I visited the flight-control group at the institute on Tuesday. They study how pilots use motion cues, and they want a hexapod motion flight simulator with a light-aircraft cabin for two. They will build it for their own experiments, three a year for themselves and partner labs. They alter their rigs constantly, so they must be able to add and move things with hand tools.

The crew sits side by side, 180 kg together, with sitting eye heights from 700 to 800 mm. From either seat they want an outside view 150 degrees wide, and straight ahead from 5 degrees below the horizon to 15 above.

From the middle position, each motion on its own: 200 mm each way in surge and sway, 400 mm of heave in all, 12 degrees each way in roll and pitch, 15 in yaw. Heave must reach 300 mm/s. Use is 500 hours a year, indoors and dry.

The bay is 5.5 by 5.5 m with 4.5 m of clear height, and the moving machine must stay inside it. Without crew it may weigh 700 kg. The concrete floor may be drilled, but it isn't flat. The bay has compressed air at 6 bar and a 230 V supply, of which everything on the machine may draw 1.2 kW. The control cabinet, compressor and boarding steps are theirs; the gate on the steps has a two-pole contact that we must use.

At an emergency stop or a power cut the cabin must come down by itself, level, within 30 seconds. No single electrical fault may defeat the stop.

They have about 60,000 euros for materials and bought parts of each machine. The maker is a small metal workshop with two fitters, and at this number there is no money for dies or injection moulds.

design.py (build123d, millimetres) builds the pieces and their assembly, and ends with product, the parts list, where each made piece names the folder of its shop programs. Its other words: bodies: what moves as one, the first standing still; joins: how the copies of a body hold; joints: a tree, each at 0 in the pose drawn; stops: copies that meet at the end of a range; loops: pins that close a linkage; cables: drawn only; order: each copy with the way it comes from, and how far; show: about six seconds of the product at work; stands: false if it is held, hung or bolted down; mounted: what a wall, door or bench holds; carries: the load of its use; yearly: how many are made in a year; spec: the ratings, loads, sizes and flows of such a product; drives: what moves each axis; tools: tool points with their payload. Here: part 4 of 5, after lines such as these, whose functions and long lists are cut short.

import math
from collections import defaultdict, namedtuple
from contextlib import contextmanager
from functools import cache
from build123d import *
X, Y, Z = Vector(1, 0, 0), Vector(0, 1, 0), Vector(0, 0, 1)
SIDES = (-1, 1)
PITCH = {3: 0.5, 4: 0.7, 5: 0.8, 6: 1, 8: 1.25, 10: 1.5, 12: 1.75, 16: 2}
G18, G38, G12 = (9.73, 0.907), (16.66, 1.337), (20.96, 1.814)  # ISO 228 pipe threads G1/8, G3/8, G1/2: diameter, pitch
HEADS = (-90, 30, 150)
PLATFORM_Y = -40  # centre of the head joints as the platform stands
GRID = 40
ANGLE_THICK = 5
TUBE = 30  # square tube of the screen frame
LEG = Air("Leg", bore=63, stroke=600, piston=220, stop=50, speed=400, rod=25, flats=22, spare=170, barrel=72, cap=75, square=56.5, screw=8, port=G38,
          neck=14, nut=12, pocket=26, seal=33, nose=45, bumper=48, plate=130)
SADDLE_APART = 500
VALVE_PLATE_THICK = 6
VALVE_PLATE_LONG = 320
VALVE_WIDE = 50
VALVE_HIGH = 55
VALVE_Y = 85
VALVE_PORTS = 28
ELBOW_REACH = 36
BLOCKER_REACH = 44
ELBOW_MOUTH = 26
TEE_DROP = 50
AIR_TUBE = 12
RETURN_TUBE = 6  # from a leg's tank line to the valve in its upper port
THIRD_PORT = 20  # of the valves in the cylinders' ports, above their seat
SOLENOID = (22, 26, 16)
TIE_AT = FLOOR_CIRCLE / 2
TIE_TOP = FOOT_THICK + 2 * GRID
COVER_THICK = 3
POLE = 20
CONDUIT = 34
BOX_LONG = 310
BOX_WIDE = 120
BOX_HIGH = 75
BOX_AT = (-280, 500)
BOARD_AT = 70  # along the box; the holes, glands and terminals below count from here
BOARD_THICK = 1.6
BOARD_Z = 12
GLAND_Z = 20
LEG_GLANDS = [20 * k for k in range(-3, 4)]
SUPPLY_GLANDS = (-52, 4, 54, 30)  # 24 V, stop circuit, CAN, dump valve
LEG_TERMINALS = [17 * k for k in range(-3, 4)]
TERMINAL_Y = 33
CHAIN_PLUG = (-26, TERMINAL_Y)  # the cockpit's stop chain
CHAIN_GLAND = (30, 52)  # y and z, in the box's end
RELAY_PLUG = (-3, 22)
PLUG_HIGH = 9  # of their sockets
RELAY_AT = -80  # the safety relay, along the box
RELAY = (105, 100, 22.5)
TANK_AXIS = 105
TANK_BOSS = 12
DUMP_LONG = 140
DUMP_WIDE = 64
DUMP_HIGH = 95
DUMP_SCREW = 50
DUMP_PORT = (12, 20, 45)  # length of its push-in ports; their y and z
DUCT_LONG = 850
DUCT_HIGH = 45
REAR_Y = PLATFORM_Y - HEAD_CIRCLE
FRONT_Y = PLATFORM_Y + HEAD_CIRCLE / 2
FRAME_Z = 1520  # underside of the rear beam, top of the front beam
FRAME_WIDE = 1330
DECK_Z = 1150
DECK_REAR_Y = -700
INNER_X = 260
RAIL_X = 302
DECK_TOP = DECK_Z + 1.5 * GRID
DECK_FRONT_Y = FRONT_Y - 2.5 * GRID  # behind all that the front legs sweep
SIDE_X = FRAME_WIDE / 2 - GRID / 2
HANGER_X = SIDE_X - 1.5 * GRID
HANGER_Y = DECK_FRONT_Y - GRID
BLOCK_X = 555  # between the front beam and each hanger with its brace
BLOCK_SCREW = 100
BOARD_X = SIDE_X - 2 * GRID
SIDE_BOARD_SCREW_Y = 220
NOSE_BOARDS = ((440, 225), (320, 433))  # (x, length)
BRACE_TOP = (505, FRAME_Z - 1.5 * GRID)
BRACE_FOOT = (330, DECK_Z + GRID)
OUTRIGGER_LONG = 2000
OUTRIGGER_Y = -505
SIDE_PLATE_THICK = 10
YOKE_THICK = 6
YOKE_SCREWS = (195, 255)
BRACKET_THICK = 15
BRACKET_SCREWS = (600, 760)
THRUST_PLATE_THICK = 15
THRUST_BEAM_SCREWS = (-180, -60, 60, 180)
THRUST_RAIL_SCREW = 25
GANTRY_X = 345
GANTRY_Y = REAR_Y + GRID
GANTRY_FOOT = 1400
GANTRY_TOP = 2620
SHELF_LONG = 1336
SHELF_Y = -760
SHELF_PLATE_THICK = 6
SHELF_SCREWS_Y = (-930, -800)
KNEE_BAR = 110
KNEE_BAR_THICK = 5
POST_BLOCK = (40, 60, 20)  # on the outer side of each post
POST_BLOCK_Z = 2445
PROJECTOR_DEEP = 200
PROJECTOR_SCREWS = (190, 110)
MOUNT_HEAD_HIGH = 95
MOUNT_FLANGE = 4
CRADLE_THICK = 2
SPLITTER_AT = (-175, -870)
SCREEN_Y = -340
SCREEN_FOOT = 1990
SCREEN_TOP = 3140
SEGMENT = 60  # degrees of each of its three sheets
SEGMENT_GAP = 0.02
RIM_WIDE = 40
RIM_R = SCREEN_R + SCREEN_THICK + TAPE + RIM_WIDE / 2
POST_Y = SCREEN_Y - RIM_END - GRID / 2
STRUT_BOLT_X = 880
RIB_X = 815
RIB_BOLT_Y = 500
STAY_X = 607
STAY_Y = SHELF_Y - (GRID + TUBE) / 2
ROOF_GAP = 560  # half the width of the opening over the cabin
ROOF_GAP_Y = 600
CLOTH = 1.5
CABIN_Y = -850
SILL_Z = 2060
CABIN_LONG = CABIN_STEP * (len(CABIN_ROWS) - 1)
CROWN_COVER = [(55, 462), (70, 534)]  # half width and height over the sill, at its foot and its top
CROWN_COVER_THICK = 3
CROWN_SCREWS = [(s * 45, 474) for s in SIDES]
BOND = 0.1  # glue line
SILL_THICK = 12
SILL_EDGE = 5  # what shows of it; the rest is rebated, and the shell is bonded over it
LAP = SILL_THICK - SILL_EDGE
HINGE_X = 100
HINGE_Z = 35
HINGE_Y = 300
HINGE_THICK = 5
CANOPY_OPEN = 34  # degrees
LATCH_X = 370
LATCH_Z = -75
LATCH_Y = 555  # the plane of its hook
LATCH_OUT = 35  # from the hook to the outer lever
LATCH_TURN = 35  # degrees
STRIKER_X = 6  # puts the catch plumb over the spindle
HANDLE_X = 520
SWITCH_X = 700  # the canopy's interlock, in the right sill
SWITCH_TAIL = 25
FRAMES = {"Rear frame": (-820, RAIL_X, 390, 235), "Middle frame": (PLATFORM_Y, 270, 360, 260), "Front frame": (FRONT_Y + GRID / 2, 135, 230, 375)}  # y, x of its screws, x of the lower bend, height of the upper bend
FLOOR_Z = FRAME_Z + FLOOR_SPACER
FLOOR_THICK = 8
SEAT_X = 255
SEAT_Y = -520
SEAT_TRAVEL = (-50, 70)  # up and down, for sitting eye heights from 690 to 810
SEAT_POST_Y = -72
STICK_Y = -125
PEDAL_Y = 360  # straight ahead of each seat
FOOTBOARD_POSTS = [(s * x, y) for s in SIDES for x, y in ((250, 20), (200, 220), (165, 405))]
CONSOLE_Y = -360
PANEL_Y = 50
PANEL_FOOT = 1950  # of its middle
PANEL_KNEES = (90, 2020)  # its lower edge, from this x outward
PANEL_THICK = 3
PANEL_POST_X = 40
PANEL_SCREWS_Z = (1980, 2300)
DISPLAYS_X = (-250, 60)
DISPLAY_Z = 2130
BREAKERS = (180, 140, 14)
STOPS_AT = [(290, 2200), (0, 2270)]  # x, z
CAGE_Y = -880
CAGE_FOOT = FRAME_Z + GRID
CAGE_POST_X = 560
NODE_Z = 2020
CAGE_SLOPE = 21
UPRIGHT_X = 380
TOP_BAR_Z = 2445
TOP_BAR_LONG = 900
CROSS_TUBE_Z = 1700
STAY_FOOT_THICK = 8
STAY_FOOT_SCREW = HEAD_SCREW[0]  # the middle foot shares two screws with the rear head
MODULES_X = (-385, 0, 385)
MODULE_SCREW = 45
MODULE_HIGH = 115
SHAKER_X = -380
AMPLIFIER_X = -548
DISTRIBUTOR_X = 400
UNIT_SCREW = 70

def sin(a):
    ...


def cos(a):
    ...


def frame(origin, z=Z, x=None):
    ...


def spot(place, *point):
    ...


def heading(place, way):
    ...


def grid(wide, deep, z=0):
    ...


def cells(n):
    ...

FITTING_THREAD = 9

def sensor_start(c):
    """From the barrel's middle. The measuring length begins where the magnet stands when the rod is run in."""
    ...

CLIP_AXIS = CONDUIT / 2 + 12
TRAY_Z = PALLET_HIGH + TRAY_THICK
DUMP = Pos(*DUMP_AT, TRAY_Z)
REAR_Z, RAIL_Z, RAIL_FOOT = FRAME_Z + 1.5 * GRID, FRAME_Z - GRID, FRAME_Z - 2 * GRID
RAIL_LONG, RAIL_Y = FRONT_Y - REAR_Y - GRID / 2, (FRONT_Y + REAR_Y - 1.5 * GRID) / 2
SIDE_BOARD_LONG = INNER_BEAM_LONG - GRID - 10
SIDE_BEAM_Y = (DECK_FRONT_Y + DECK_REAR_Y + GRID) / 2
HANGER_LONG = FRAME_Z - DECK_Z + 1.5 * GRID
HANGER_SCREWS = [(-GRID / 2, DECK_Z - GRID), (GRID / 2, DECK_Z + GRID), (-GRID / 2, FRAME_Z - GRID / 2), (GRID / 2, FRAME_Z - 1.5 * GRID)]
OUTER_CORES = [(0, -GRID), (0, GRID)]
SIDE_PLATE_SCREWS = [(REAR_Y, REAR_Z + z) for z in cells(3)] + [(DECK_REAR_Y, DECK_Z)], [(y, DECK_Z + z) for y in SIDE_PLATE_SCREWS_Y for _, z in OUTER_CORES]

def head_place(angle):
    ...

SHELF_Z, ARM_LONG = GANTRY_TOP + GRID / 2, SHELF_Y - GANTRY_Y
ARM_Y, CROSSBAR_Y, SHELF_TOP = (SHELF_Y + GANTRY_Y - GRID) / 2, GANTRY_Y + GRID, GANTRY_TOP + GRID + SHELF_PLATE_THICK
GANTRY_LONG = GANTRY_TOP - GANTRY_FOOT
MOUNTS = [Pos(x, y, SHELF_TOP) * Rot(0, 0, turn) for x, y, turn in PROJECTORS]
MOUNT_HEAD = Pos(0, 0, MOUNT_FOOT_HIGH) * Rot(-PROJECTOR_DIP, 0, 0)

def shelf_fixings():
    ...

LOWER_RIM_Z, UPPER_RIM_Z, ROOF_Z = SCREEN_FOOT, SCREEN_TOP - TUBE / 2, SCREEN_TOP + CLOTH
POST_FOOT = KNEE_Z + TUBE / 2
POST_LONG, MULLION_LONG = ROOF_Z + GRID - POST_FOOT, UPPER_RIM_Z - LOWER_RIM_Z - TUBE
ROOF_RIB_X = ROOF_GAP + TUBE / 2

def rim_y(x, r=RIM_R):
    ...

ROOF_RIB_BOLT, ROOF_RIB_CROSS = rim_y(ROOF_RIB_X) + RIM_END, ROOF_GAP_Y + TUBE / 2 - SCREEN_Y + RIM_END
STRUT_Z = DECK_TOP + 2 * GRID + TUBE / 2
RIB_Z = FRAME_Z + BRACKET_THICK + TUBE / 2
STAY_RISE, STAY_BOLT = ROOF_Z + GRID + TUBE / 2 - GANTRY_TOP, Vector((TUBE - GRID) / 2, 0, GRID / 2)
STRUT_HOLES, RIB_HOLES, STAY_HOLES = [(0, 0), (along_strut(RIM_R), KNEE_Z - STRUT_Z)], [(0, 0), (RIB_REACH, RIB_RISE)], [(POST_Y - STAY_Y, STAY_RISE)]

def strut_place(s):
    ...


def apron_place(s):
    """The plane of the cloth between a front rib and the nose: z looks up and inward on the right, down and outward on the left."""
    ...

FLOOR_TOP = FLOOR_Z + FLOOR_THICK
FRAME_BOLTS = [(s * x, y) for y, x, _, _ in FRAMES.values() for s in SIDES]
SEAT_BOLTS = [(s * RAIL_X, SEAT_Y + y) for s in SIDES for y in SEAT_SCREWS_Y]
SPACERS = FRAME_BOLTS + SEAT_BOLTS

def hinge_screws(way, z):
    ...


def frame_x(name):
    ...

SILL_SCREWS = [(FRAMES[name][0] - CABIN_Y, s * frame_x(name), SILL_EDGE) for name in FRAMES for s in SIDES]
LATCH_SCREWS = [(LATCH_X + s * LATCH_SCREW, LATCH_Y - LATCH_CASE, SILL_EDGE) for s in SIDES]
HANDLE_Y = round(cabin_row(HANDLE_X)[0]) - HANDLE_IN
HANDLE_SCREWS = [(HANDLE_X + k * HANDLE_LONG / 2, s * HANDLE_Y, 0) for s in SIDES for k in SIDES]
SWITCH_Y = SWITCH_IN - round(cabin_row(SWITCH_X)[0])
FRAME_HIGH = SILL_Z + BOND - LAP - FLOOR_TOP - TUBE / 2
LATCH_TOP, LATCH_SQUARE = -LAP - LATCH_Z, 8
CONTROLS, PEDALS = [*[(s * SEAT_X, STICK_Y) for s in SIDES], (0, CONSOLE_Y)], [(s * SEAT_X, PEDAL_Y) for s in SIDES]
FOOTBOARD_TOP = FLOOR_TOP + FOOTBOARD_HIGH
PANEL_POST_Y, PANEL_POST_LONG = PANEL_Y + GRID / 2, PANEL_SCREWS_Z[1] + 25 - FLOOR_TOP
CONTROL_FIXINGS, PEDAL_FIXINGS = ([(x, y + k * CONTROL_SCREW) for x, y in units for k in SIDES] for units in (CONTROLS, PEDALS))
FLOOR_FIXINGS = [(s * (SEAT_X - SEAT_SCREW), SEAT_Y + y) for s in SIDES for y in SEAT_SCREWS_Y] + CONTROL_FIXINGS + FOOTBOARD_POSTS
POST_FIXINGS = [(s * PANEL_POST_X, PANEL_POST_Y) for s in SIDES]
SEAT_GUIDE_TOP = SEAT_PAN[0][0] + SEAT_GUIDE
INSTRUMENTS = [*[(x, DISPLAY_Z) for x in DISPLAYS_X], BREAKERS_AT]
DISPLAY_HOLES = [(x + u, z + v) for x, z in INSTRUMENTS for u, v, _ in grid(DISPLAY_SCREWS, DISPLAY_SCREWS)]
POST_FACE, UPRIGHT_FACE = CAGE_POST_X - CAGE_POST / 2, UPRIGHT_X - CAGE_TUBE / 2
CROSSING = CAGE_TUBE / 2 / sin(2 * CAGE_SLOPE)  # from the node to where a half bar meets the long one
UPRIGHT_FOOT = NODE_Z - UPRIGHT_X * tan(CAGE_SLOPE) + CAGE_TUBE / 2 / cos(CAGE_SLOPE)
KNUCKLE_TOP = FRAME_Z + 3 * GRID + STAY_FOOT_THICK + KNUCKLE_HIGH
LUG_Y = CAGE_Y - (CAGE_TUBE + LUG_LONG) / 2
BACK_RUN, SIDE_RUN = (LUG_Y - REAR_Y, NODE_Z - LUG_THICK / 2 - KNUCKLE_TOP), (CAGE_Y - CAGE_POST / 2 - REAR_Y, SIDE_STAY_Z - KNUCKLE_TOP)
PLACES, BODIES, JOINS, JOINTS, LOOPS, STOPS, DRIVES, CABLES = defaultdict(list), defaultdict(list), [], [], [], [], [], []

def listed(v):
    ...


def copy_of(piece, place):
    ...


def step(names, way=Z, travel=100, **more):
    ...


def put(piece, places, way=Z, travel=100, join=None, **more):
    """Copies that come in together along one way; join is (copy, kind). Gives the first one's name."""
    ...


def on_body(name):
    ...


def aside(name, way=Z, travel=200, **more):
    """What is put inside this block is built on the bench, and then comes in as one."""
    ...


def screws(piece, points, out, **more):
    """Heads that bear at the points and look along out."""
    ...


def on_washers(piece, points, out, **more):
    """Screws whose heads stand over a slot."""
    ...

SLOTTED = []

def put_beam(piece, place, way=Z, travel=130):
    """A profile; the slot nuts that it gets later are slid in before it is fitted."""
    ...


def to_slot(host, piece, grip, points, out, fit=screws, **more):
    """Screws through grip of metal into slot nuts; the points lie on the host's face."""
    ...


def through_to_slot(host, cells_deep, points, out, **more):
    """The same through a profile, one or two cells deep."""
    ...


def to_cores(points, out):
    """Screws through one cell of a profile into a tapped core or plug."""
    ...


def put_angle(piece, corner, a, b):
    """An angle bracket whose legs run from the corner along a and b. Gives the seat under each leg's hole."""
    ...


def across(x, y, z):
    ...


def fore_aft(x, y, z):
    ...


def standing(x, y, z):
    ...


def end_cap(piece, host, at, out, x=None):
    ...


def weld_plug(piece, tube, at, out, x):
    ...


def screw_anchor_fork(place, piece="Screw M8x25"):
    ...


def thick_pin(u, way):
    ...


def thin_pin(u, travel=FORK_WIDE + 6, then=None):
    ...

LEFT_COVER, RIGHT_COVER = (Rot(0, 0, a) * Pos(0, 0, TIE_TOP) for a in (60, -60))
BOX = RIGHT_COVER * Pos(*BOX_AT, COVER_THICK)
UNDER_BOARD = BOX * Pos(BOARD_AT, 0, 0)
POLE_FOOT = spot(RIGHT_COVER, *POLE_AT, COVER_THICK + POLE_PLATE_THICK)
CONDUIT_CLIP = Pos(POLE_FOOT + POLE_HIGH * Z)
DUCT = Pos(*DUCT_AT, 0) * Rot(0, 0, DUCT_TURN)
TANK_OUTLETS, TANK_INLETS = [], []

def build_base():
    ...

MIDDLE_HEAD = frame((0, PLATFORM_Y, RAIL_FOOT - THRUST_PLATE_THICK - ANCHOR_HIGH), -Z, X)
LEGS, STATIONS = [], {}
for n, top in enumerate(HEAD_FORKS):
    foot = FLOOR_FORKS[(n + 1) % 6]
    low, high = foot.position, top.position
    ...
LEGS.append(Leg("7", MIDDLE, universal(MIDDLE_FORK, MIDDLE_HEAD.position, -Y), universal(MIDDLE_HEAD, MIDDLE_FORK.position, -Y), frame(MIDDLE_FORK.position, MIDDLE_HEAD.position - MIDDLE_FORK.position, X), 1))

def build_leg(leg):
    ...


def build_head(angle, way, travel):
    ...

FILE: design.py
def build_upper_frame():
    rear, rails = put_beam("Rear beam", across(0, REAR_Y, REAR_Z)), {}
    for s in SIDES:
        rails[s] = put_beam("Rail", fore_aft(s * RAIL_X, RAIL_Y, RAIL_Z), -Z)
        through_to_slot(rear, 2, [(s * RAIL_X, REAR_Y, FRAME_Z)], -Z)
        end_cap("End cap 40x80", rails[s], (s * RAIL_X, REAR_Y - GRID / 2, RAIL_Z), -Y, Z)
        on_rail, on_beam = put_angle("Angle bracket", (s * RAIL_X, REAR_Y + GRID / 2, FRAME_Z), Y, Z)
        to_slot(rails[s], "Button screw M8x16", ANGLE_THICK, [on_rail], Z)
        to_slot(rear, "Button screw M8x16", ANGLE_THICK, [on_beam], Y)
    middle = put_beam("Middle beam", across(0, PLATFORM_Y, RAIL_Z), -Z)
    front = put_beam("Front beam", across(0, FRONT_Y, RAIL_Z), Y)
    cage_beam = put_beam("Cage beam", across(0, CAGE_Y, FRAME_Z + GRID / 2))
    for s in SIDES:
        to_cores([(s * (RAIL_X + GRID / 2), PLATFORM_Y, RAIL_Z + z) for z in cells(2)], s * X)
        on_washers("Screw M8x100", [(s * RAIL_X, FRONT_Y + GRID, RAIL_Z + z) for z in cells(2)], Y)
        through_to_slot(cage_beam, 2, [(s * RAIL_X, CAGE_Y, FRAME_Z)], -Z)
    put("Thrust plate", Pos(0, PLATFORM_Y, RAIL_FOOT), -Z)
    to_slot(middle, "Screw M8x25", THRUST_PLATE_THICK, [(x, PLATFORM_Y, RAIL_FOOT) for x in THRUST_BEAM_SCREWS], -Z)
    for s in SIDES:
        to_slot(rails[s], "Screw M8x25", THRUST_PLATE_THICK, [(s * RAIL_X, PLATFORM_Y + k * THRUST_RAIL_SCREW, RAIL_FOOT) for k in SIDES], -Z)
    screw_anchor_fork(MIDDLE_HEAD, "Screw M8x20")
    put("Avionics module", [Pos(x, CAGE_Y, CAGE_FOOT) for x in MODULES_X])
    on_washers("Button screw M8x55", [(x + s * MODULE_SCREW, CAGE_Y, FRAME_Z) for x in MODULES_X for s in SIDES], -Z)
    on_washers("Screw M8x140", [q + 3 * GRID * Z for q in build_head(HEADS[0], -Z, 100)[1::2]], Z)
    blocks = {}
    for s, angle in zip((1, -1), HEADS[1:]):
        blocks[s] = put_beam("Hanger block", across(s * BLOCK_X, FRONT_Y - 2 * GRID, RAIL_Z), -Y)
        through_to_slot(front, 2, [(s * BLOCK_X + k * BLOCK_SCREW, FRONT_Y - GRID, RAIL_Z + z) for k in SIDES for z in cells(2)], -Y)
        put("Head bracket", frame(head_place(angle).position + BRACKET_THICK / 2 * Z, s * Z, s * X))
        to_slot(front, "Screw M8x25", BRACKET_THICK, [(s * x, FRONT_Y + y, FRAME_Z) for x in BRACKET_SCREWS for y in cells(2)], Z)
        screws("Screw M8x35", [q + BRACKET_THICK * Z for q in build_head(angle, -Z, 100)], Z)
    return rear, rails, middle, front, blocks


def build_platform():
    """The deck, and the upper frame on it. Gives the beams that other things are screwed to."""
    deck_rear, deck_face = DECK_REAR_Y - GRID / 2, DECK_FRONT_Y - GRID / 2
    rows = [DECK_Z + z for _, z in OUTER_CORES]
    put_beam("Deck rear beam", across(0, DECK_REAR_Y, DECK_Z))
    sides, inners = {}, {}
    for s in SIDES:
        sides[s] = put_beam("Side beam", fore_aft(s * SIDE_X, SIDE_BEAM_Y, DECK_Z))
        inners[s] = put_beam("Inner beam", fore_aft(s * INNER_X, (DECK_REAR_Y + DECK_FRONT_Y) / 2, DECK_Z))
        to_cores([(s * SIDE_X, deck_rear, z) for z in rows], -Y)
    deck_front = put_beam("Deck front beam", across(0, DECK_FRONT_Y, DECK_Z))
    to_cores([(s * INNER_X, deck_face + GRID, z) for s in SIDES for z in rows], Y)
    for s in SIDES:
        to_cores([(s * FRAME_WIDE / 2, DECK_FRONT_Y, z) for z in rows], s * X)
        for piece, (x, _) in zip(("Outer nose board", "Inner nose board"), NOSE_BOARDS):
            put(piece, frame((s * x, deck_face, DECK_TOP + GRID / 2), s * Z, Y))
            through_to_slot(deck_front, 1, [(s * x + k * GRID, DECK_FRONT_Y, DECK_TOP) for k in SIDES], Z)
        put_beam("Hanger", standing(s * HANGER_X, HANGER_Y, FRAME_Z - HANGER_LONG / 2), Z, 130)
        through_to_slot(deck_front, 1, [(s * HANGER_X + x, deck_face, z) for x, z in HANGER_SCREWS[:2]], -Y)
        board = put_beam("Side board", fore_aft(s * BOARD_X, DECK_REAR_Y + (GRID + SIDE_BOARD_LONG) / 2, DECK_Z + GRID), -Z)
        to_cores([(s * BOARD_X + k * GRID, deck_rear, DECK_Z + GRID) for k in SIDES], -Y)
        through_to_slot(board, 1, [(s * (SIDE_X - GRID / 2), SIDE_BOARD_SCREW_Y, DECK_Z + GRID)], s * X)
    put("Yoke", Pos(0, REAR_Y - GRID / 2, FRAME_Z), -Y)
    screws("Button screw M8x65", [(s * INNER_X, deck_rear - YOKE_THICK, z) for s in SIDES for z in rows], -Y)
    outrigger = put_beam("Outrigger", across(0, OUTRIGGER_Y, DECK_TOP + GRID))
    for s in SIDES:
        for host, x in ((sides[s], SIDE_X), (inners[s], INNER_X)):
            through_to_slot(host, 2, [(s * x, OUTRIGGER_Y, DECK_TOP)], Z)
        end_cap("End cap 40x80", outrigger, (s * OUTRIGGER_LONG / 2, OUTRIGGER_Y, DECK_TOP + GRID), s * X, Z)
    for piece, x in (("Amplifier", AMPLIFIER_X), ("Shaker", SHAKER_X), ("Distribution unit", DISTRIBUTOR_X)):
        put(piece, Pos(x, OUTRIGGER_Y, DECK_TOP + 2 * GRID))
        to_slot(outrigger, "Button screw M8x16", 5, [(x + s * UNIT_SCREW, OUTRIGGER_Y, DECK_TOP + 2 * GRID) for s in SIDES], Z)

    with aside("upper frame", Z, 250):
        rear, rails, middle, front, blocks = build_upper_frame()
    to_slot(rear, "Button screw M8x16", YOKE_THICK, [(s * x, REAR_Y, FRAME_Z) for s in SIDES for x in YOKE_SCREWS], -Z)
    for s in SIDES:
        put("Side plate", frame((s * (FRAME_WIDE + SIDE_PLATE_THICK) / 2, REAR_Y, FRAME_Z), X, Y), s * X)
        screws("Button screw M8x30", [(s * (FRAME_WIDE / 2 + SIDE_PLATE_THICK), y, z) for y, z in SIDE_PLATE_SCREWS[0]], s * X)
        to_slot(sides[s], "Button screw M8x20", SIDE_PLATE_THICK, [(s * FRAME_WIDE / 2, y, z) for y, z in SIDE_PLATE_SCREWS[1]], s * X)
        top, foot = (Vector(s * x, deck_face, z) for x, z in (BRACE_TOP, BRACE_FOOT))
        put("Brace", frame((top + foot) / 2 - GRID / 2 * Y, (top - foot).cross(Y), top - foot), path=[[0, -100, 0], [s * 50, 0, 0], [0, 0, 500]])
        through_to_slot(blocks[s], 1, [top, *[(s * HANGER_X + x, deck_face, z) for x, z in HANGER_SCREWS[2:]]], -Y, path=[[0, -200, 0], [s * 500, 0, 0]])
        through_to_slot(deck_front, 1, [foot], -Y)
    return rear, rails, middle, front, outrigger


# ---------------------------------------------------------------- cabin and cage

CABIN = frame((0, CABIN_Y, SILL_Z), Z, Y)
SILL = CABIN * Pos(0, 0, BOND)
CANOPY_SWITCH = SILL * Pos(SWITCH_X, SWITCH_Y, -LAP)
PANEL = frame((0, PANEL_Y, PANEL_FOOT), -Y, X)
STOP_BUTTONS, (*DISPLAYS, BREAKER_PANEL) = ([frame((x, PANEL_Y - PANEL_THICK, z), -Y, X) for x, z in units] for units in (STOPS_AT, INSTRUMENTS))


def build_cockpit():
    put("Floor", Pos(0, CABIN_Y, FLOOR_Z))
    with aside("footboard"):
        put("Footboard", Pos(0, PEDAL_Y, FOOTBOARD_TOP))
        put("Footboard post", [Pos(x, y, FLOOR_TOP) for x, y in FOOTBOARD_POSTS], -Z)
        screws("Countersunk screw M8x25", [(x, y, FOOTBOARD_TOP - 0.2) for x, y in FOOTBOARD_POSTS], Z)
        put("Pedals", [Pos(x, y, FOOTBOARD_TOP) for x, y in PEDALS], Z, 30)
        screws("Button screw M8x20", [(x, y, FOOTBOARD_TOP - FLOOR_THICK) for x, y in PEDAL_FIXINGS], -Z)
    posts = [put_beam("Panel post", standing(s * PANEL_POST_X, PANEL_POST_Y, FLOOR_TOP + PANEL_POST_LONG / 2)) for s in SIDES]
    screws("Button screw M8x30", [(x, y, FLOOR_Z) for x, y in POST_FIXINGS], -Z)
    with aside("panel", -Y, 80):
        panel = put("Panel", PANEL)
        put("Display", DISPLAYS, -Y)
        put("Breaker panel", BREAKER_PANEL, -Y)
        screws("Screw M4x10", [(x, PANEL_Y, z) for x, z in DISPLAY_HOLES], Y)
        put("Stop button", STOP_BUTTONS, -Y, 60, join=(panel, "clamp"))
    for s, post in zip(SIDES, posts):
        to_slot(post, "Button screw M8x14", PANEL_THICK, [(s * PANEL_POST_X, PANEL_Y, z) for z in PANEL_SCREWS_Z], -Y)
    for piece, (y, x, _, _) in FRAMES.items():
        with aside(piece.lower(), Z, 30):
            tube = put(piece, Pos(0, y, FLOOR_TOP + TUBE / 2))
            put("Frame sleeve", [Pos(s * x, y, FLOOR_TOP) for s in SIDES], Z, 40, join=(tube, "weld"))
            for s in SIDES:
                weld_plug("Frame plug", tube, (s * frame_x(piece), y, FLOOR_TOP + TUBE / 2 + FRAME_HIGH), Z, X)
    for piece, (x, y) in zip(("Stick", "Stick", "Console"), CONTROLS):
        put(piece, Pos(x, y, FLOOR_TOP), Z, 30)
    for s, name in zip(SIDES, ("left seat", "right seat")):
        place = Pos(s * SEAT_X, SEAT_Y, FLOOR_TOP)
        fixed = copy_of("Seat base", place)
        with on_body(name):
            seat = copy_of("Seat", place)
        step([fixed, seat], Z, 30)
        JOINTS.append({"name": name, "type": "slide", "on": "platform", "moves": name, "at": listed(spot(place, 0, SEAT_POST_Y, SEAT_GUIDE_TOP)), "axis": [0, 0, 1], "range": list(SEAT_TRAVEL),
                       "holds_by": [fixed, seat]})
        STOPS.extend({"joint": name, "at": at, "between": [seat, fixed]} for at in SEAT_TRAVEL)
    screws("Button screw M8x20", [(x, y, FLOOR_Z) for x, y in FLOOR_FIXINGS], -Z)


def build_latch():
    latch, left = SILL * Pos(LATCH_X, LATCH_Y, LATCH_Z), heading(SILL, Y)
    case = copy_of("Latch case", latch)
    with on_body("latch"):
        hook = copy_of("Latch hook", latch)
        step([case, hook], path=[listed(-100 * left), [0, 0, 300]])
        put("Outer lever", latch, left, 20)
        screws("Screw M4x12", [spot(latch, 0, LATCH_OUT + LATCH_SQUARE + 3, 0)], left)
    screws("Countersunk screw M6x20", [spot(SILL, q) - 0.2 * Z for q in LATCH_SCREWS], Z)
    JOINTS.append({"name": "latch", "type": "hinge", "on": "platform", "moves": "latch", "at": listed(latch.position), "axis": listed(-left), "range": [0, LATCH_TURN], "holds_by": [case, hook]})
    STOPS.extend({"joint": "latch", "at": at, "between": [hook, case]} for at in (0, LATCH_TURN))


def build_canopy(sill):
    lid, hinges = SILL * Pos(0, 0, SILL_EDGE), [SILL * Pos(CABIN_LONG + HINGE_X, s * HINGE_Y, HINGE_Z) for s in SIDES]
    with on_body("canopy"), aside("canopy", path=[[0, 3.75, 0], [0, 0, 600]]):  # the striker slides under the hook
        lid_frame = put("Canopy frame", lid)
        put("Handle", [lid * Pos(HANDLE_X, s * HANDLE_Y, SILL_THICK) for s in SIDES])
        screws("Countersunk screw M6x20", [spot(lid, q) + 0.2 * Z for q in HANDLE_SCREWS], -Z)
        put("Striker", lid * Pos(LATCH_X + STRIKER_X, LATCH_Y, 0), -Z, 20)
        put("Canopy magnet", lid * frame((SWITCH_X, SWITCH_Y, SILL_THICK), -Z, X), Z, 15)
        canopy, cowl = (put(piece, lid * Pos(0, 0, SILL_EDGE + BOND), join=(lid_frame, "glue")) for piece in ("Canopy", "Cowl"))
        plate = put("Nose plate", lid * frame((CABIN_LONG + BOND, 0, SILL_EDGE + BOND), X, Y), Y, join=(cowl, "glue"))
        JOINS.extend([[canopy, cowl, "glue"], [plate, lid_frame, "glue"]])
    for place in hinges:
        fixed = copy_of("Hinge base", place)
        with on_body("canopy"):
            leaf = copy_of("Hinge leaf", place)
        step([fixed, leaf], Z, 50)
    screws("Screw M6x16", [spot(SILL, q) for q in hinge_screws(1, SILL_EDGE + HINGE_THICK)], Z)
    with on_body("canopy"):
        screws("Screw M6x16", [spot(lid, q) for q in hinge_screws(-1, SILL_THICK + HINGE_THICK)], Z)
    JOINTS.append({"name": "canopy", "type": "hinge", "on": "platform", "moves": "canopy", "at": listed(hinges[0].position), "axis": [-1, 0, 0], "range": [0, CANOPY_OPEN],
                   "after": {"latch": LATCH_TURN}, "holds_by": [fixed, leaf]})
    STOPS.extend([{"joint": "canopy", "at": 0, "between": [lid_frame, sill]}, {"joint": "canopy", "at": CANOPY_OPEN, "between": [leaf, fixed]}])


def build_cabin(rails, middle, front):
    """Seats, floor and frames are screwed to the beams through metal spacers; the shells carry only themselves."""
    put("Floor spacer", [Pos(x, y, FRAME_Z) for x, y in SPACERS])
    with aside("cabin", Z, 500):
        build_cockpit()
        sill = put("Sill", SILL, Z, 500)
        screws("Countersunk screw M8x25", [spot(SILL, q) - 0.2 * Z for q in SILL_SCREWS], Z)
        put("Canopy switch", CANOPY_SWITCH, -Z, 15)
        tub = put("Tub", CABIN, -Z, 600, join=(sill, "glue"))
        JOINS.append([put("Firewall", CABIN * frame((CABIN_LONG + BOND, 0, 0), X, Y), Y, join=(tub, "glue")), sill, "glue"])
        build_latch()
    for host, (x, y) in zip((*rails.values(), middle, middle, front, front), FRAME_BOLTS):
        to_slot(host, "Screw M8x80", FLOOR_TOP + TUBE - FRAME_Z, [(x, y, FRAME_Z)], Z)
    on_washers("Screw M8x140", [(x, y, RAIL_FOOT) for x, y in SEAT_BOLTS], -Z)
    arch = put("Arch", SILL * frame((0, 0, SILL_EDGE + BOND), X, Y), Z, 600, join=(sill, "glue"))
    back = frame(spot(SILL, 0, 0, SILL_EDGE + BOND), -Y, X)
    put("Crown cover", back * Pos(0, CROWN_COVER[0][1], 0), -Y, 20)
    screws("Wood screw 4x16", [spot(back, x, z, CROWN_COVER_THICK - 0.1) for x, z in CROWN_SCREWS], -Y)
    JOINS.append([put("Hoop", SILL * Pos(0, 0, SILL_EDGE + BOND), Z, 600, join=(sill, "glue")), arch, "glue"])
    build_canopy(sill)


def build_cage(rear):
    """TIG welded on the bench, and painted after."""
    node, feet = Vector(0, CAGE_Y, NODE_Z), [Vector(x, REAR_Y, FRAME_Z + 3 * GRID) for x in (-CAGE_POST_X, 0, CAGE_POST_X)]
    rising, falling = (Vector(cos(CAGE_SLOPE), 0, s * sin(CAGE_SLOPE)) for s in (1, -1))

    def weld(piece, place, *others, way=-Y):
        name = put(piece, place, way, 60)
        JOINS.extend([name, other, "weld"] for other in others)
        return name

    with aside("cage", Z, 300):
        posts = [weld("Cage post", standing(s * CAGE_POST_X, CAGE_Y, CAGE_FOOT)) for s in SIDES[:1]]
        cross = weld("Cross tube", across(-POST_FACE, CAGE_Y, CROSS_TUBE_Z), posts[0])
        posts.append(weld("Cage post", standing(CAGE_POST_X, CAGE_Y, CAGE_FOOT), cross))
        long = weld("Long diagonal", frame(node - rising * POST_FACE / cos(CAGE_SLOPE), -Y, rising), posts[0])
        upper = weld("Upper diagonal", frame(node - falling * UPRIGHT_FACE / cos(CAGE_SLOPE), -Y, falling), long)
        lower = weld("Lower diagonal", frame(node + falling * CROSSING, -Y, falling), long, posts[1])
        uprights = [weld("Upright", frame((s * UPRIGHT_X, CAGE_Y, UPRIGHT_FOOT), s * Y, Z), *bars) for s, bars in zip(SIDES, ((long, upper), (lower, long)))]
        top = weld("Top bar", across(-TOP_BAR_LONG / 2, CAGE_Y, TOP_BAR_Z), *uprights)
        lug = weld("Lug", Pos(0, LUG_Y, NODE_Z), long)
        for foot, onto in zip(feet, (posts[0], lug, posts[1])):
            piece, run = ("Side stay", SIDE_RUN) if foot.X else ("Back stay", BACK_RUN)
            stay = weld(piece, frame((foot.X, foot.Y, KNUCKLE_TOP), -X, (0, *run)), onto)
            knuckle = weld("Knuckle", Pos(foot + STAY_FOOT_THICK * Z), stay)
            weld("Stay foot", Pos(foot), knuckle)
        for s, post in zip(SIDES, posts):
            weld_plug("Post plug", post, (s * CAGE_POST_X, CAGE_Y, CAGE_FOOT), -Z, X)
            put("Tube cap", frame((s * TOP_BAR_LONG / 2, CAGE_Y, TOP_BAR_Z), s * X, Y), s * X, 20, join=(top, "press"))
        put("Padding", frame((0, CAGE_Y, TOP_BAR_Z), X, Y.cross(X)), -Y, 50, join=(top, "glue"))
    to_cores([(s * CAGE_POST_X, CAGE_Y, FRAME_Z) for s in SIDES], -Z)
    to_slot(rear, "Screw M8x20", STAY_FOOT_THICK, [foot + s * STAY_FOOT_SCREW * X for foot in feet[::2] for s in SIDES], Z)
    screws("Screw M8x150", [feet[1] + (s * STAY_FOOT_SCREW, 0, STAY_FOOT_THICK) for s in SIDES], Z)


# ---------------------------------------------------------------- gantry and screen

SCREEN = Pos(0, SCREEN_Y, 0)
PROJECTOR_PLACES = [mount * MOUNT_HEAD * Pos(0, 0, MOUNT_HEAD_HIGH + CRADLE_THICK) for mount in MOUNTS]


def build_gantry():
    with aside("gantry", Z, 400):
        posts, arms = {}, {}
        put_beam("Crossbar", across(0, CROSSBAR_Y, SHELF_Z))
        for s in SIDES:
            arms[s] = put_beam("Shelf arm", fore_aft(s * GANTRY_X, ARM_Y, SHELF_Z))
            to_cores([(s * (GANTRY_X + GRID / 2), CROSSBAR_Y, SHELF_Z)], s * X)
            posts[s] = put_beam("Gantry post", standing(s * GANTRY_X, GANTRY_Y, GANTRY_FOOT + GANTRY_LONG / 2), -Z)
            to_cores([(s * GANTRY_X, GANTRY_Y, SHELF_Z + GRID / 2)], Z)
            end_cap("End cap 40x40", posts[s], (s * GANTRY_X, GANTRY_Y, GANTRY_FOOT), -Z, X)
            low, high = (Vector(s * (GANTRY_X + GRID / 2), GANTRY_Y + k * KNEE_BAR, SHELF_Z - (1 - k) * KNEE_BAR) for k in (0, 1))
            put("Knee bar", frame((low + high) / 2, s * X, high - low), s * X)
            to_slot(posts[s], "Button screw M8x16", KNEE_BAR_THICK, [low], s * X)
            to_slot(arms[s], "Button screw M8x16", KNEE_BAR_THICK, [high], s * X)
            end_cap("End cap 40x40", arms[s], (s * GANTRY_X, GANTRY_Y - GRID / 2, SHELF_Z), -Y, X)
            side = Vector(s * (GANTRY_X + GRID / 2), GANTRY_Y, POST_BLOCK_Z)
            put("Post block", frame(side, s * X, Y), s * X)
            to_slot(posts[s], "Button screw M8x30", POST_BLOCK[2], [side], s * X)
        shelf = put_beam("Shelf beam", across(0, SHELF_Y, SHELF_Z))
        to_cores([(s * GANTRY_X, SHELF_Y + GRID / 2, SHELF_Z) for s in SIDES], Y)
        put("Shelf plate", Pos(0, GANTRY_Y - GRID / 2, SHELF_Z + GRID / 2))
        for s in SIDES:
            end_cap("End cap 40x40", shelf, (s * SHELF_LONG / 2, SHELF_Y, SHELF_Z), s * X, Z)
            to_slot(arms[s], "Button screw M8x16", SHELF_PLATE_THICK, [(s * GANTRY_X, y, SHELF_Z + GRID / 2) for y in SHELF_SCREWS_Y], Z)
        put("Video splitter", Pos(*SPLITTER_AT, SHELF_TOP))
        for n, (mount, projector) in enumerate(zip(MOUNTS, PROJECTOR_PLACES)):
            up = heading(projector, Z)
            with aside(f"projector {n + 1}", Z, 40):
                step([copy_of("Mount foot", mount), copy_of("Mount head", mount * MOUNT_HEAD)])
                put("Cradle", projector * Pos(0, 0, -CRADLE_THICK), up)
                put("Projector", projector, up)
                screws("Screw M4x12", [spot(projector, q) for q in grid(*PROJECTOR_SCREWS, -CRADLE_THICK - MOUNT_FLANGE)], -up)
        screws("Screw M6x16", [q - SHELF_PLATE_THICK * Z for q in shelf_fixings()], -Z)
    for s in SIDES:
        through_to_slot(posts[s], 1, [(s * GANTRY_X, REAR_Y + GRID / 2, REAR_Z + z) for _, z in OUTER_CORES], -Y)
    return shelf


def sleeved(piece, place, holes, sleeve="Sleeve"):
    """A tube with a crush sleeve TIG welded into each hole and dressed flush; holes: (x, y, z) on its middle line."""
    with aside(f"{piece.lower()} {len(PLACES[piece]) + 1}", Z, 100):
        tube = put(piece, place)
        put(sleeve, [place * Pos(x, y, z - TUBE / 2) for x, y, z in holes], Z, 40, join=(tube, "weld"))
    return tube


def bent(piece, place, holes):
    return sleeved(piece, place, [(x, 0, z) for x, z in holes])


def put_rim(piece, z, bolt_x):
    return sleeved(piece, SCREEN * Pos(0, 0, z), [(s * bolt_x, rim_y(bolt_x), 0) for s in SIDES], "Rim sleeve")


def build_screen(outrigger, shelf):
    struts, ribs = {}, {}
    for s in SIDES:
        struts[s] = bent("Strut", strut_place(s), STRUT_HOLES)
        to_slot(outrigger, "Screw M8x40", TUBE, [(s * STRUT_BOLT_X, OUTRIGGER_Y, STRUT_Z - TUBE / 2)], Z)
        ribs[s] = bent("Front rib", fore_aft(s * RIB_X, RIB_BOLT_Y, RIB_Z), RIB_HOLES)
        on_washers("Screw M8x45", [(s * RIB_X, RIB_BOLT_Y, RIB_Z + TUBE / 2)], Z)
    with aside("screen", Z, 300):
        lower = put_rim("Lower rim", LOWER_RIM_Z, RIB_X)
        mullions = [put("Mullion", SCREEN * Rot(0, 0, a) * standing(RIM_R, 0, LOWER_RIM_Z + TUBE / 2), join=(lower, "weld")) for a in (SEGMENT, 2 * SEGMENT)]  # MIG
        upper = put_rim("Upper rim", UPPER_RIM_Z, ROOF_RIB_X)
        JOINS.extend([upper, name, "weld"] for name in mullions)
        for s in SIDES:
            for name, z in ((lower, LOWER_RIM_Z), (upper, UPPER_RIM_Z)):
                weld_plug("Rim plug", name, (s * RIM_R, POST_Y + GRID / 2, z), -Y, X)
        for s in SIDES:
            put_beam("Screen post", standing(s * RIM_R, POST_Y, POST_FOOT + POST_LONG / 2), -Y)
            to_cores([(s * RIM_R, POST_Y - GRID / 2, z) for z in (LOWER_RIM_Z, UPPER_RIM_Z)], -Y)
        for a in range(0, 180, SEGMENT):
            name = put("Screen segment", SCREEN * Rot(0, 0, a + SEGMENT_GAP / 2) * Pos(0, 0, SCREEN_FOOT), Z, 1200, join=(lower, "glue"))
            JOINS.append([name, upper, "glue"])
    screws("Screw M8x50", [(s * RIM_R, POST_Y, POST_FOOT - TUBE) for s in SIDES], -Z)
    bolts = [Vector(s * RIB_X, SCREEN_Y + rim_y(RIB_X), LOWER_RIM_Z) for s in SIDES]
    screws("Screw M8x70", [q - 1.5 * TUBE * Z for q in bolts], -Z)
    put("Nut M8", [Pos(q + TUBE / 2 * Z) for q in bolts], Z, 15)

    cloth = SCREEN * Pos(0, 0, SCREEN_TOP + CLOTH / 2)
    put("Roof front", cloth, join=(upper, "glue"))
    roof = [put("Roof side", cloth * frame((0, 0, 0), s * Z, s * X), join=(upper, "glue")) for s in SIDES]
    with aside("roof frame", Z, 100):
        z = ROOF_Z + GRID / 2
        cross = put("Roof cross", across(-ROOF_GAP, ROOF_GAP_Y + TUBE / 2, z))
        for s in SIDES:
            weld_plug("Roof plug", cross, (s * ROOF_GAP, ROOF_GAP_Y + TUBE / 2, z), s * X, Z)
            rib = fore_aft(s * ROOF_RIB_X, POST_Y + GRID / 2, z)
            with aside(f"roof rib {s}", s * X, 100):
                name = put("Roof rib", rib)
                put("Long sleeve", rib * Pos(ROOF_RIB_BOLT, 0, -RIM_WIDE / 2), Z, 50, join=(name, "weld"))
                put("Sleeve", rib * frame((ROOF_RIB_CROSS, -TUBE / 2, 0), Y), X, 40, join=(name, "weld"))
                weld_plug("Roof plug", name, (s * ROOF_RIB_X, POST_Y + GRID / 2, z), -Y, Z)
            screws("Screw M8x50", [(s * (ROOF_GAP + TUBE), ROOF_GAP_Y + TUBE / 2, z)], s * X)
        tie = put_beam("Top tie", across(0, POST_Y, z), -Y)
        to_cores([(s * ROOF_RIB_X, POST_Y - GRID / 2, z) for s in SIDES], -Y)
    for s in SIDES:
        to_cores([(s * (RIM_R + GRID / 2), POST_Y, z)], s * X)
    bolts = [Vector(s * ROOF_RIB_X, SCREEN_Y + rim_y(ROOF_RIB_X), ROOF_Z + RIM_WIDE) for s in SIDES]
    screws("Screw M8x80", bolts, Z)
    put("Nut M8", [frame((q.X, q.Y, SCREEN_TOP - TUBE), -Z) for q in bolts], -Z, 15)
    for s, name in zip(SIDES, roof):
        JOINS.append([name, tie.name, "glue"])
        stay = fore_aft(s * STAY_X, STAY_Y, GANTRY_TOP)
        with aside(f"stay {s}", Z, 50):
            tube = bent("Stay", stay, STAY_HOLES)
            put("Sleeve", stay * frame(STAY_BOLT - TUBE / 2 * Y, Y), X, 40, join=(tube, "weld"))
        for k in SIDES:
            on_beam, _ = put_angle("Black angle bracket", (s * STAY_X + k * TUBE / 2, SHELF_Y - GRID / 2, SHELF_Z), k * X, -Y)
            to_slot(shelf, "Button screw M8x16", ANGLE_THICK, [on_beam], -Y)
        bolt, half = spot(stay, STAY_BOLT), (TUBE / 2 + ANGLE_THICK) * s * X
        screws("Screw M8x50", [bolt + half], s * X)
        put("Nut M8", frame(bolt - half, -s * X, Y), -s * X, 15)
        to_slot(tie, "Screw M8x40", TUBE, [(s * STAY_X, POST_Y, ROOF_Z + GRID)], Z)

    for s, side in zip(SIDES, ("Left", "Right")):  # the cloth is stuck to the tubes
        skirt = put(f"{side} skirt", strut_place(s), (s * 0.3, 0.05, -1), 60, join=(lower, "glue"))
        apron = put("Apron", apron_place(s)[0], -Z, 40, join=(lower, "glue"))
        put("Flap", strut_place(s) * frame((0, -s * (TUBE + CLOTH) / 2, 0), -Y, X), -Y, 40, join=(struts[s], "glue"))
        JOINS.extend([[skirt, struts[s], "glue"], [apron, ribs[s], "glue"]])


build_base()
for leg in LEGS:
    build_leg(leg)
with on_body("platform"), aside("platform", Z, 150):
    REAR_BEAM, RAILS, MIDDLE_BEAM, FRONT_BEAM, OUTRIGGER = build_platform()
for leg in LEGS:
    with on_body(f"head cross {leg.tag}"):
        thick_pin(leg.head, -1)
        thin_pin(leg.head, then=[0, 300, 0] if leg.head.centre.Y < DECK_REAR_Y else None)
with on_body("platform"):
    build_cabin(RAILS, MIDDLE_BEAM, FRONT_BEAM)
    build_cage(REAR_BEAM)
    build_screen(OUTRIGGER, build_gantry())
for host, place, steps in SLOTTED:
    if host.nuts:
        reach = max((place.position - q).dot(host.along) for _, q in host.nuts)
        steps.append({"put": [name for name, _ in host.nuts], "from": listed(host.along), "travel": round(reach + 1800)})


# ================================================================ tubes and cables

WHITE_TUBE, BLACK_LEAD = "#dcdad4 plastic", "black rubber"
BUS, LEAD, MAINS, STOP_CABLE = 6.5, 4, 7, 5


def cable(d, finish, start, route, end):
    """It leaves along start and arrives along end. route: the names of bodies, each followed by its points; (point, direction) where the direction matters."""
    points = []
    for entry in route:
        if isinstance(entry, str):
            body = entry
        else:
            at, way = entry if isinstance(entry, tuple) and len(entry) == 2 else (entry, None)
            points.append([body, Vector(at), way])
    points[0][2], points[-1][2] = start, end
    for (_, a, _), here, (_, b, _) in zip(points, points[1:], points[2:]):
        way = (here[1] - a).normalized() + (b - here[1]).normalized()
        lying = min(abs(here[1].Z - a.Z), abs(here[1].Z - b.Z)) < AIR_TUBE
        here[2] = here[2] or (Vector(way.X, way.Y) if lying else way)
    CABLES.append({"d": d, "finish": finish, "through": [[body, listed(at), listed(Vector(way).normalized())] for body, at, way in points]})


def mouth(place, reach=ELBOW_REACH, side=1, drop=0):
    """The end of a tube in a push-in fitting, and the way out of it."""
    return spot(place, side * (ELBOW_MOUTH - 2), -drop, reach), heading(place, side * X)


def through_duct(y, z):
    return [(spot(DUCT, x, y, z), heading(DUCT, -X)) for x in (DUCT_LONG, 0)]


def on_cover(place, x, y, d):
    return spot(place, x, y, COVER_THICK + d / 2 + 0.5)


def lay_manifold():
    tees = sorted(TANK_INLETS, key=lambda place: place.position.X)
    reach, y, z = DUMP_PORT
    outlet, inlet = (spot(DUMP, s * (DUMP_LONG / 2 + reach - 2), y, z) for s in SIDES)
    first = mouth(tees[0], side=-1, drop=TEE_DROP)[0]
    cable(AIR_TUBE, WHITE_TUBE, heading(DUCT, -X), ["base", *through_duct(-38, 9), (610, -720, 90), (Vector(500, inlet.Y, inlet.Z), -X), inlet], -X)
    cable(AIR_TUBE, WHITE_TUBE, -X, ["base", outlet, (Vector(-570, outlet.Y - 110, outlet.Z), -Y), (Vector(-570, first.Y + 80, first.Z), -Y), first], X)
    for a, b in zip(tees, tees[1:]):
        cable(AIR_TUBE, WHITE_TUBE, X, ["base", mouth(a, drop=TEE_DROP)[0], mouth(b, side=-1, drop=TEE_DROP)[0]], X)

def lay_leg(leg, tank, floor_way, gland, cover_way):
    """floor_way and cover_way: where the air tube and the bus cable lie before they climb the barrel."""
    c, s, barrel_body = leg.air, STATIONS[leg.tag], f"barrel {leg.tag}"
    along, up, outer = heading(leg.axis, Z), heading(leg.axis, Y), heading(leg.axis, leg.hand * X)
    middle = (s.sensor.position - leg.axis.position).dot(along)

    def beside(x, y, z):
        """x toward the ports' side, y up from the barrel's top, z from its middle."""
        return spot(leg.axis, leg.hand * x, c.barrel / 2 + y, middle + z)

    start, inner = mouth(tank)[0], -c.plate / 2 - 22
    end, way = mouth(s.supply)
    cable(AIR_TUBE, WHITE_TUBE, -Z, ["base", start, (start + Vector(0, 66, TRAY_Z + 8 - start.Z), Y), (Vector(start.X, -TIE_AT + 50, TRAY_Z + 8), Y), *floor_way,
                                     barrel_body, (beside(inner, -10, -SADDLE_APART / 2), along), (beside(inner - 12, 70, VALVE_Y - 90), along + 0.3 * up), end], -way)
    for place, port in zip(s.working, s.ports):
        (a, out), (b, back) = mouth(place), mouth(port, BLOCKER_REACH)
        side, flank = math.copysign(1, out.dot(along)), max((heading(port, k * Y) for k in SIDES), key=(up + outer).dot)
        cable(AIR_TUBE, WHITE_TUBE, out, [barrel_body, a, *[beside(c.plate / 2 + 10, 8, -VALVE_PLATE_LONG / 2)] * (side < 0), b], -back)
        solenoid = spot(port, 0, 0, THIRD_PORT) + SOLENOID[1] / 2 * flank
        cable(LEAD, BLACK_LEAD, flank, [barrel_body, solenoid, (beside(c.barrel / 2 + 24, 16, side * (SADDLE_APART / 2 + 40)), -out), (beside(c.plate / 2 + 28, 22, side * 60), -out),
                                        beside(VALVE_WIDE / 2 - 3, 40, side * 12)], -outer)
    if c is LEG:
        (a, out), (b, back) = mouth(s.supply, side=-1), mouth(s.ports[1], THIRD_PORT)
        cable(RETURN_TUBE, WHITE_TUBE, out, [barrel_body, a, (beside(c.plate / 2 + 35, 45, VALVE_Y + 10), -up), (beside(c.cap / 2 + THIRD_PORT, -c.barrel / 2, SADDLE_APART / 2), along), b], -back)
    for k in SIDES:
        top = VALVE_PLATE_THICK + VALVE_HIGH
        cable(LEAD, BLACK_LEAD, up, [barrel_body, beside(0, top + 38, VALVE_Y + k * (VALVE_PORTS + 4)), (beside(12 + 10 * k, top + 75 + 10 * k, 45 + 10 * k), -along), beside(8 + 8 * k, top + 8, 5)], -up)
    coil = [(beside(60 * cos(a), 56 + a / 90, -115 + 60 * sin(a)), -sin(a) * outer + cos(a) * along) for a in range(0, 721, 90)]
    cable(5, BLACK_LEAD, outer, [barrel_body, spot(s.sensor, leg.hand * 17, -16, sensor_start(c) + 15), (beside(c.barrel / 2 + 32, -c.barrel, -SADDLE_APART / 2 - 70), along + 0.5 * up),
                                 (beside(c.barrel / 2 + 50, 10, -SADDLE_APART / 2 + 20), along + 0.7 * up), *coil, beside(VALVE_WIDE / 2 - 3, 56, -30)], -outer)
    out = heading(BOX, -Y)
    cable(BUS, BLACK_LEAD, out, ["base", spot(UNDER_BOARD, LEG_TERMINALS[gland], -TERMINAL_Y, BOARD_Z + BOARD_THICK + 4), *[(spot(UNDER_BOARD, LEG_GLANDS[gland], -BOX_WIDE / 2 + y, GLAND_Z), out) for y in (10, -22)], *cover_way,
                                 barrel_body, (beside(inner + 18, 14, -SADDLE_APART / 2 - 60), along + 0.3 * outer), spot(s.plug, 0, 0, 56)], along)


def lay_legs():
    low, high = AIR_TUBE / 2 + 0.5, TIE_TOP + COVER_THICK + AIR_TUBE / 2 + 1
    right, left = ([[on_cover(place, x, y + 9 * k, BUS) for x, y in lane] for k in range(4)] for place, lane in
                   ((RIGHT_COVER, [(-40, 365), (440, 415), (700, 460)]), (LEFT_COVER, [(330, 345), (-380, 345), (-660, 440)])))
    over = [on_cover(RIGHT_COVER, -350, 335 + 9 * k, BUS) for k in range(4)]
    ways = {  # tank, the air tube's way, gland, the bus cable's way
        "6": (0, [(-480, -430, 30), (-700, -470, 70), (-820, -470, 200)], 3, [over[0], *left[0]]),
        "1": (1, [(-260, -440, 30), (-560, -510, low), (-770, -540, 130)], 2, [over[1], *left[1], (-830, -560, 220)]),
        "5": (2, [(-170, -330, low), (-185, 60, low), (-45, 380, high + 4), (-50, 560, high + 4), (-70, 840, 170)], 1, [over[2], (-30, 680, high + 10), (-60, 860, 160)]),
        "4": (3, [(170, -330, low), (175, 60, low), (35, 380, high + 4), (30, 560, high + 10), (70, 840, 170)], 0, [over[3], (75, 680, high), (80, 860, 160)]),
        "2": (4, [(430, -440, 30), (620, -510, low), (770, -540, 130)], 5, [*right[0], (830, -560, 220)]),
        "3": (5, [(560, -440, 60), (700, -470, 70), (820, -470, 200)], 6, right[1]),
        "7": (6, [(-360, -330, 20), (-230, -120, 30), (-130, -30, 180)], 4, [(130, 210, high), (-20, 150, 170)]),
    }
    for leg in LEGS:
        tank, floor_way, gland, cover_way = ways[leg.tag]
        lay_leg(leg, TANK_OUTLETS[tank], floor_way, gland, cover_way)


def conduit_loop(ahead):
    """Over the pole's clip and up to the deck, in the conduit's plane or ahead of it."""
    clip, y = spot(CONDUIT_CLIP, 0, ahead, CLIP_AXIS), POLE_FOOT.Y + ahead
    return [(635, y, 400), (clip, -X), (365, y, 505), (Vector(225, y, 438), -X), (Vector(110, y, 570), Z), "platform", (240, y, 930), (375, y - 20, 1180)]


def lay_supply():
    inward, floor = heading(BOX, -Y), BUS / 2 + 0.5
    for k, x in enumerate(SUPPLY_GLANDS):  # they pass under the ties
        lane = 9 * k
        start, way = heading(DUCT, -X), [*through_duct(-24 + lane, 6), (Vector(640 + lane, -TIE_AT, floor), Y), (700 + lane, -380, floor)]
        if x == SUPPLY_GLANDS[-1]:
            start, way = Y, [spot(DUMP, DUMP_SCREW / 2, DUMP_WIDE / 2, DUMP_HIGH - 20), (-310, -470, 110), (-180, -380, floor), (560, -330, floor)]
        cable(BUS, BLACK_LEAD, start, [
            "base", *way, spot(RIGHT_COVER, 330, 690 + lane, floor - TIE_TOP),
            spot(RIGHT_COVER, BOX_AT[0] + BOARD_AT + x + 110, 735, -40), *[(spot(UNDER_BOARD, x, BOX_WIDE / 2 + y, GLAND_Z), inward) for y in (60, -10)],
            spot(UNDER_BOARD, x, TERMINAL_Y, BOARD_Z + BOARD_THICK + 4)], inward)
    y = POLE_FOOT.Y
    cable(CONDUIT, BLACK_LEAD, heading(DUCT, -X), [
        "base", *through_duct(26, DUCT_HIGH / 2), (660, -720, 70), (680, -TIE_AT, TIE_TOP + 32), (770, -420, 150), (715, y - 25, 220), *conduit_loop(0),
        (DISTRIBUTOR_X, OUTRIGGER_Y + 80, DECK_TOP + 2 * GRID + 45)], -Y)
    cable(5, "#77775f plastic", -Z, ["base", (632, y, 345), (600, y, 230), POLE_FOOT + (POLE / 2, 0, 15)], -X)  # the platform's earth, out of the conduit


def over_frame(piece, x):
    """The way of a lead across a cabin frame."""
    return [(Vector(x, FRAMES[piece][0] + y, FLOOR_TOP + z), Y) for y, z in ((-65, 4), (0, TUBE + 8), (65, 4))]


def lay_platform():
    def outlet(k):
        return Vector(DISTRIBUTOR_X - 45 + 15 * k, OUTRIGGER_Y - 65, DECK_TOP + 2 * GRID + 65)

    def up_the_post(k):
        x, y = GANTRY_X - 13 + 9 * k, GANTRY_Y + GRID / 2 + MAINS / 2 + 1
        return ["platform", outlet(k), (x, y + 110, GANTRY_FOOT + 10), (Vector(x, y, FRAME_Z + 40), Z), (Vector(x, y, GANTRY_TOP - 260), Z), (x - 60, y + 2, GANTRY_TOP - 170),
                (x - 85, y - 72, SHELF_Z - 20)]

    for k, place in enumerate(PROJECTOR_PLACES):
        inward, mount = heading(place, Y), MOUNTS[k].position
        behind = Vector(mount.X * 0.8 + 60, GANTRY_Y - 55 - 8 * k, SHELF_TOP + 40)
        cable(MAINS, BLACK_LEAD, -Y, [*up_the_post(k), *[behind] * (k < 2), (spot(place, 70, -PROJECTOR_DEEP / 2 - 65, -25), Z), spot(place, 70, 5 - PROJECTOR_DEEP / 2, 34)], inward)
        socket = Vector(SPLITTER_AT[0] - 35 + 25 * k, SPLITTER_AT[1] - 40, SHELF_TOP + 15)
        past = [(Vector(150, GANTRY_Y - 50, SHELF_TOP + 25), X)] * (k == 2)
        cable(6, BLACK_LEAD, -Y, ["platform", socket, (socket.X + 40 * (k - 1), GANTRY_Y - 25, SHELF_TOP + 20), *past, (spot(place, -50, -PROJECTOR_DEEP / 2 - 65, -25), Z), spot(place, -50, 5 - PROJECTOR_DEEP / 2, 34)], inward)
    cable(MAINS, BLACK_LEAD, -Y, [*up_the_post(3), (Vector(60, GANTRY_Y - 45, SHELF_TOP + 12), -X), (SPLITTER_AT[0] + 45, SPLITTER_AT[1] - 40, SHELF_TOP + 15)], Y)

    cable(6, BLACK_LEAD, -Y, ["platform", outlet(6), (Vector(60, OUTRIGGER_Y - 110, DECK_TOP + 2 * GRID + 30), -X), (Vector(-120, GANTRY_Y + 60, FRAME_Z - 30), Z), (-260, GANTRY_Y + 26, FRAME_Z + 160),
                              (Vector(24 - GANTRY_X, GANTRY_Y, FRAME_Z + 330), Z), (Vector(24 - GANTRY_X, GANTRY_Y, GANTRY_TOP - 200), Z), (-265, GANTRY_Y - 45, SHELF_Z - 30),
                              (-255, GANTRY_Y - 30, SHELF_TOP + 25), (SPLITTER_AT[0] - 60, SPLITTER_AT[1], SHELF_TOP + 15)], X)
    deck, bay = DECK_TOP + 2 * GRID, [Vector(x, CAGE_Y - 25, CAGE_FOOT + 0.75 * MODULE_HIGH) for x in MODULES_X]
    socket = Vector(AMPLIFIER_X, OUTRIGGER_Y - 65, deck + 25)
    cable(MAINS, BLACK_LEAD, -X, ["platform", (DISTRIBUTOR_X - 55, OUTRIGGER_Y - 45, deck + 20), (Vector(SHAKER_X, OUTRIGGER_Y - 105, deck + 20), -X), socket + 30 * X], Y)
    cable(6, BLACK_LEAD, X, ["platform", (AMPLIFIER_X + 55, OUTRIGGER_Y, deck + 25), (SHAKER_X - 48, OUTRIGGER_Y, deck + 70)], X)
    cable(8, BLACK_LEAD, -Y, ["platform", bay[0] - 30 * X, (-520, CAGE_Y - 55, 1690), (Vector(-610, CAGE_Y - 20, 1750), -X), (Vector(-645, CAGE_Y + 20, 1660), -Z), (Vector(-620, CAGE_Y + 110, 1430), -Z), socket - 30 * X], Y)
    cable(8, BLACK_LEAD, -Y, ["platform", outlet(5), (430, CAGE_Y - 10, FRAME_Z - 80), (Vector(420, CAGE_Y - 80, FRAME_Z + 50), Z), bay[2] + 30 * X], Y)
    for a, b in zip(bay[1:], bay):
        cable(8, BLACK_LEAD, -Y, ["platform", a - 30 * X, ((a + b) / 2 - 45 * Y, -X), b + 30 * X], Y)

    def along_the_floor(x):
        return ["platform", (x, CAGE_Y + 28, FLOOR_TOP + TUBE + 8), *over_frame("Rear frame", x)[1:]]

    cable(LEAD, BLACK_LEAD, Y, [*along_the_floor(0), (0, CONSOLE_Y - 260, FLOOR_TOP + 15)], Y)
    for s, display in zip(SIDES, DISPLAYS):
        cable(LEAD, BLACK_LEAD, Y, [*along_the_floor(s * 70), (Vector(s * 90, STICK_Y - 80, FLOOR_TOP + 4), Y), (s * (SEAT_X - 55), STICK_Y, FLOOR_TOP + 10)], s * X)
        cable(LEAD, BLACK_LEAD, Y, [*along_the_floor(s * 62), *over_frame("Middle frame", s * 85), (s * 160, PEDAL_Y - 110, FLOOR_TOP + 4),
                                    (Vector(s * SEAT_X, PEDAL_Y, FOOTBOARD_TOP - 20), Z), (s * SEAT_X, PEDAL_Y, FOOTBOARD_TOP)], Z)
        socket = Vector(min(s * 70, display.position.X + 130), PANEL_Y - 15, DISPLAY_Z - 100)
        cable(6, BLACK_LEAD, Y, [*along_the_floor(s * 54), *over_frame("Middle frame", s * 70)[:-1], (Vector(s * 70, socket.Y, FLOOR_TOP + 150), Z), socket], Z)
    socket = spot(BREAKER_PANEL, -BREAKERS[0] / 2, 0, BREAKERS[2] / 2)
    cable(LEAD, BLACK_LEAD, X, ["platform", (DISPLAYS_X[1] + 150, socket.Y, socket.Z), socket], X)


def lay_stop_chain():
    """Four cores, two for each channel, in a cable of their own from the board to the cockpit's buttons and the canopy's switch. It is tied along the conduit."""
    along, top = heading(BOX, X), BOARD_Z + BOARD_THICK + PLUG_HIGH
    terminals = RELAY_AT + RELAY[0] / 2 - 10
    cable(BUS, BLACK_LEAD, Z, ["base", spot(BOX, terminals, RELAY_PLUG[1], BOARD_Z + RELAY[2]), (spot(BOX, terminals + 35, RELAY_PLUG[1], BOX_HIGH - 8), along),
                               spot(UNDER_BOARD, *RELAY_PLUG, top)], -Z)
    right, middle = (spot(place, 0, 0, -45) for place in STOP_BUTTONS)
    ahead = CONDUIT / 2 + STOP_CABLE / 2 + 5
    cable(STOP_CABLE, BLACK_LEAD, Z, [
        "base", spot(UNDER_BOARD, *CHAIN_PLUG, top), *[(spot(BOX, BOX_LONG / 2 + x, *CHAIN_GLAND), along) for x in (-60, 25)], on_cover(RIGHT_COVER, 60, 510, STOP_CABLE),
        on_cover(RIGHT_COVER, 380, 490, STOP_CABLE), (680, POLE_FOOT.Y + ahead + 15, 240), *conduit_loop(ahead), (330, OUTRIGGER_Y + 110, DECK_TOP + 120), (290, OUTRIGGER_Y - 80, DECK_TOP + 150),
        (150, CAGE_Y + 40, RAIL_Z - 10), (Vector(125, CAGE_Y - 50, CAGE_FOOT), Z), (Vector(100, CAGE_Y + 35, FLOOR_TOP + TUBE + 25), Y), over_frame("Rear frame", 44)[-1],
        *over_frame("Middle frame", 44)[:-1], (Vector(0, PANEL_Y - 10, FLOOR_TOP + 20), Y), (Vector(0, PANEL_Y + 65, FLOOR_TOP + 120), Z), (Vector(0, PANEL_Y + 90, middle.Z - 60), Z), middle - 4 * Z], -Y)
    cable(STOP_CABLE, BLACK_LEAD, Y, ["platform", middle + 4 * Z, ((middle + right) / 2 + 70 * Y, X), right - 4 * X], -Y)
    tail = spot(CANOPY_SWITCH, 0, 0, -SWITCH_TAIL)
    cable(STOP_CABLE, BLACK_LEAD, Y, ["platform", right + 4 * X, (right + (110, 60, -70), X - Z),
                                      *[(Vector(tail.X - 50, y, PANEL_KNEES[1] - 25), -Y) for y in (PANEL_Y, PLATFORM_Y - TUBE)], tail], Z)


lay_manifold()
lay_legs()
lay_supply()
lay_platform()
lay_stop_chain()


def thread(male, size, start, end):
    return {"male": male, "d": size[0], "pitch": size[1], "from": listed(start), "to": listed(end)}


def sockets(d, points, way, depth):
    return [thread(False, (d, PITCH[d]), p, Vector(p) + depth * way) for p in points]


def spigot(size):
    return [thread(True, size, (0, 0, 0), (0, 0, -FITTING_THREAD))]


def bought(name, finish, material, grams, threads=None, **more):
    return {"bought": name, "finish": finish, "material": material, "grams": grams, **({"threads": threads} if threads else {}), **more}


def tank_ports(long):
    return [thread(False, G38, (0, s * (long / 2 + TANK_BOSS), TANK_AXIS), (0, s * (long / 2 + 1), TANK_AXIS)) for s in SIDES]


SECTION, PLATE, SHEET, STEEL = "aluminium 6063-T6", "aluminium 6061-T6", "aluminium 5052-H32", "mild steel S235"
SILVER, BLACK, WHITE, CAGE_GREY, CLOTH_GREY = "aluminium", "#1b1b1d plastic", "#d6d4da paint", "#8d8a84 paint", "#6f6a72 fabric"
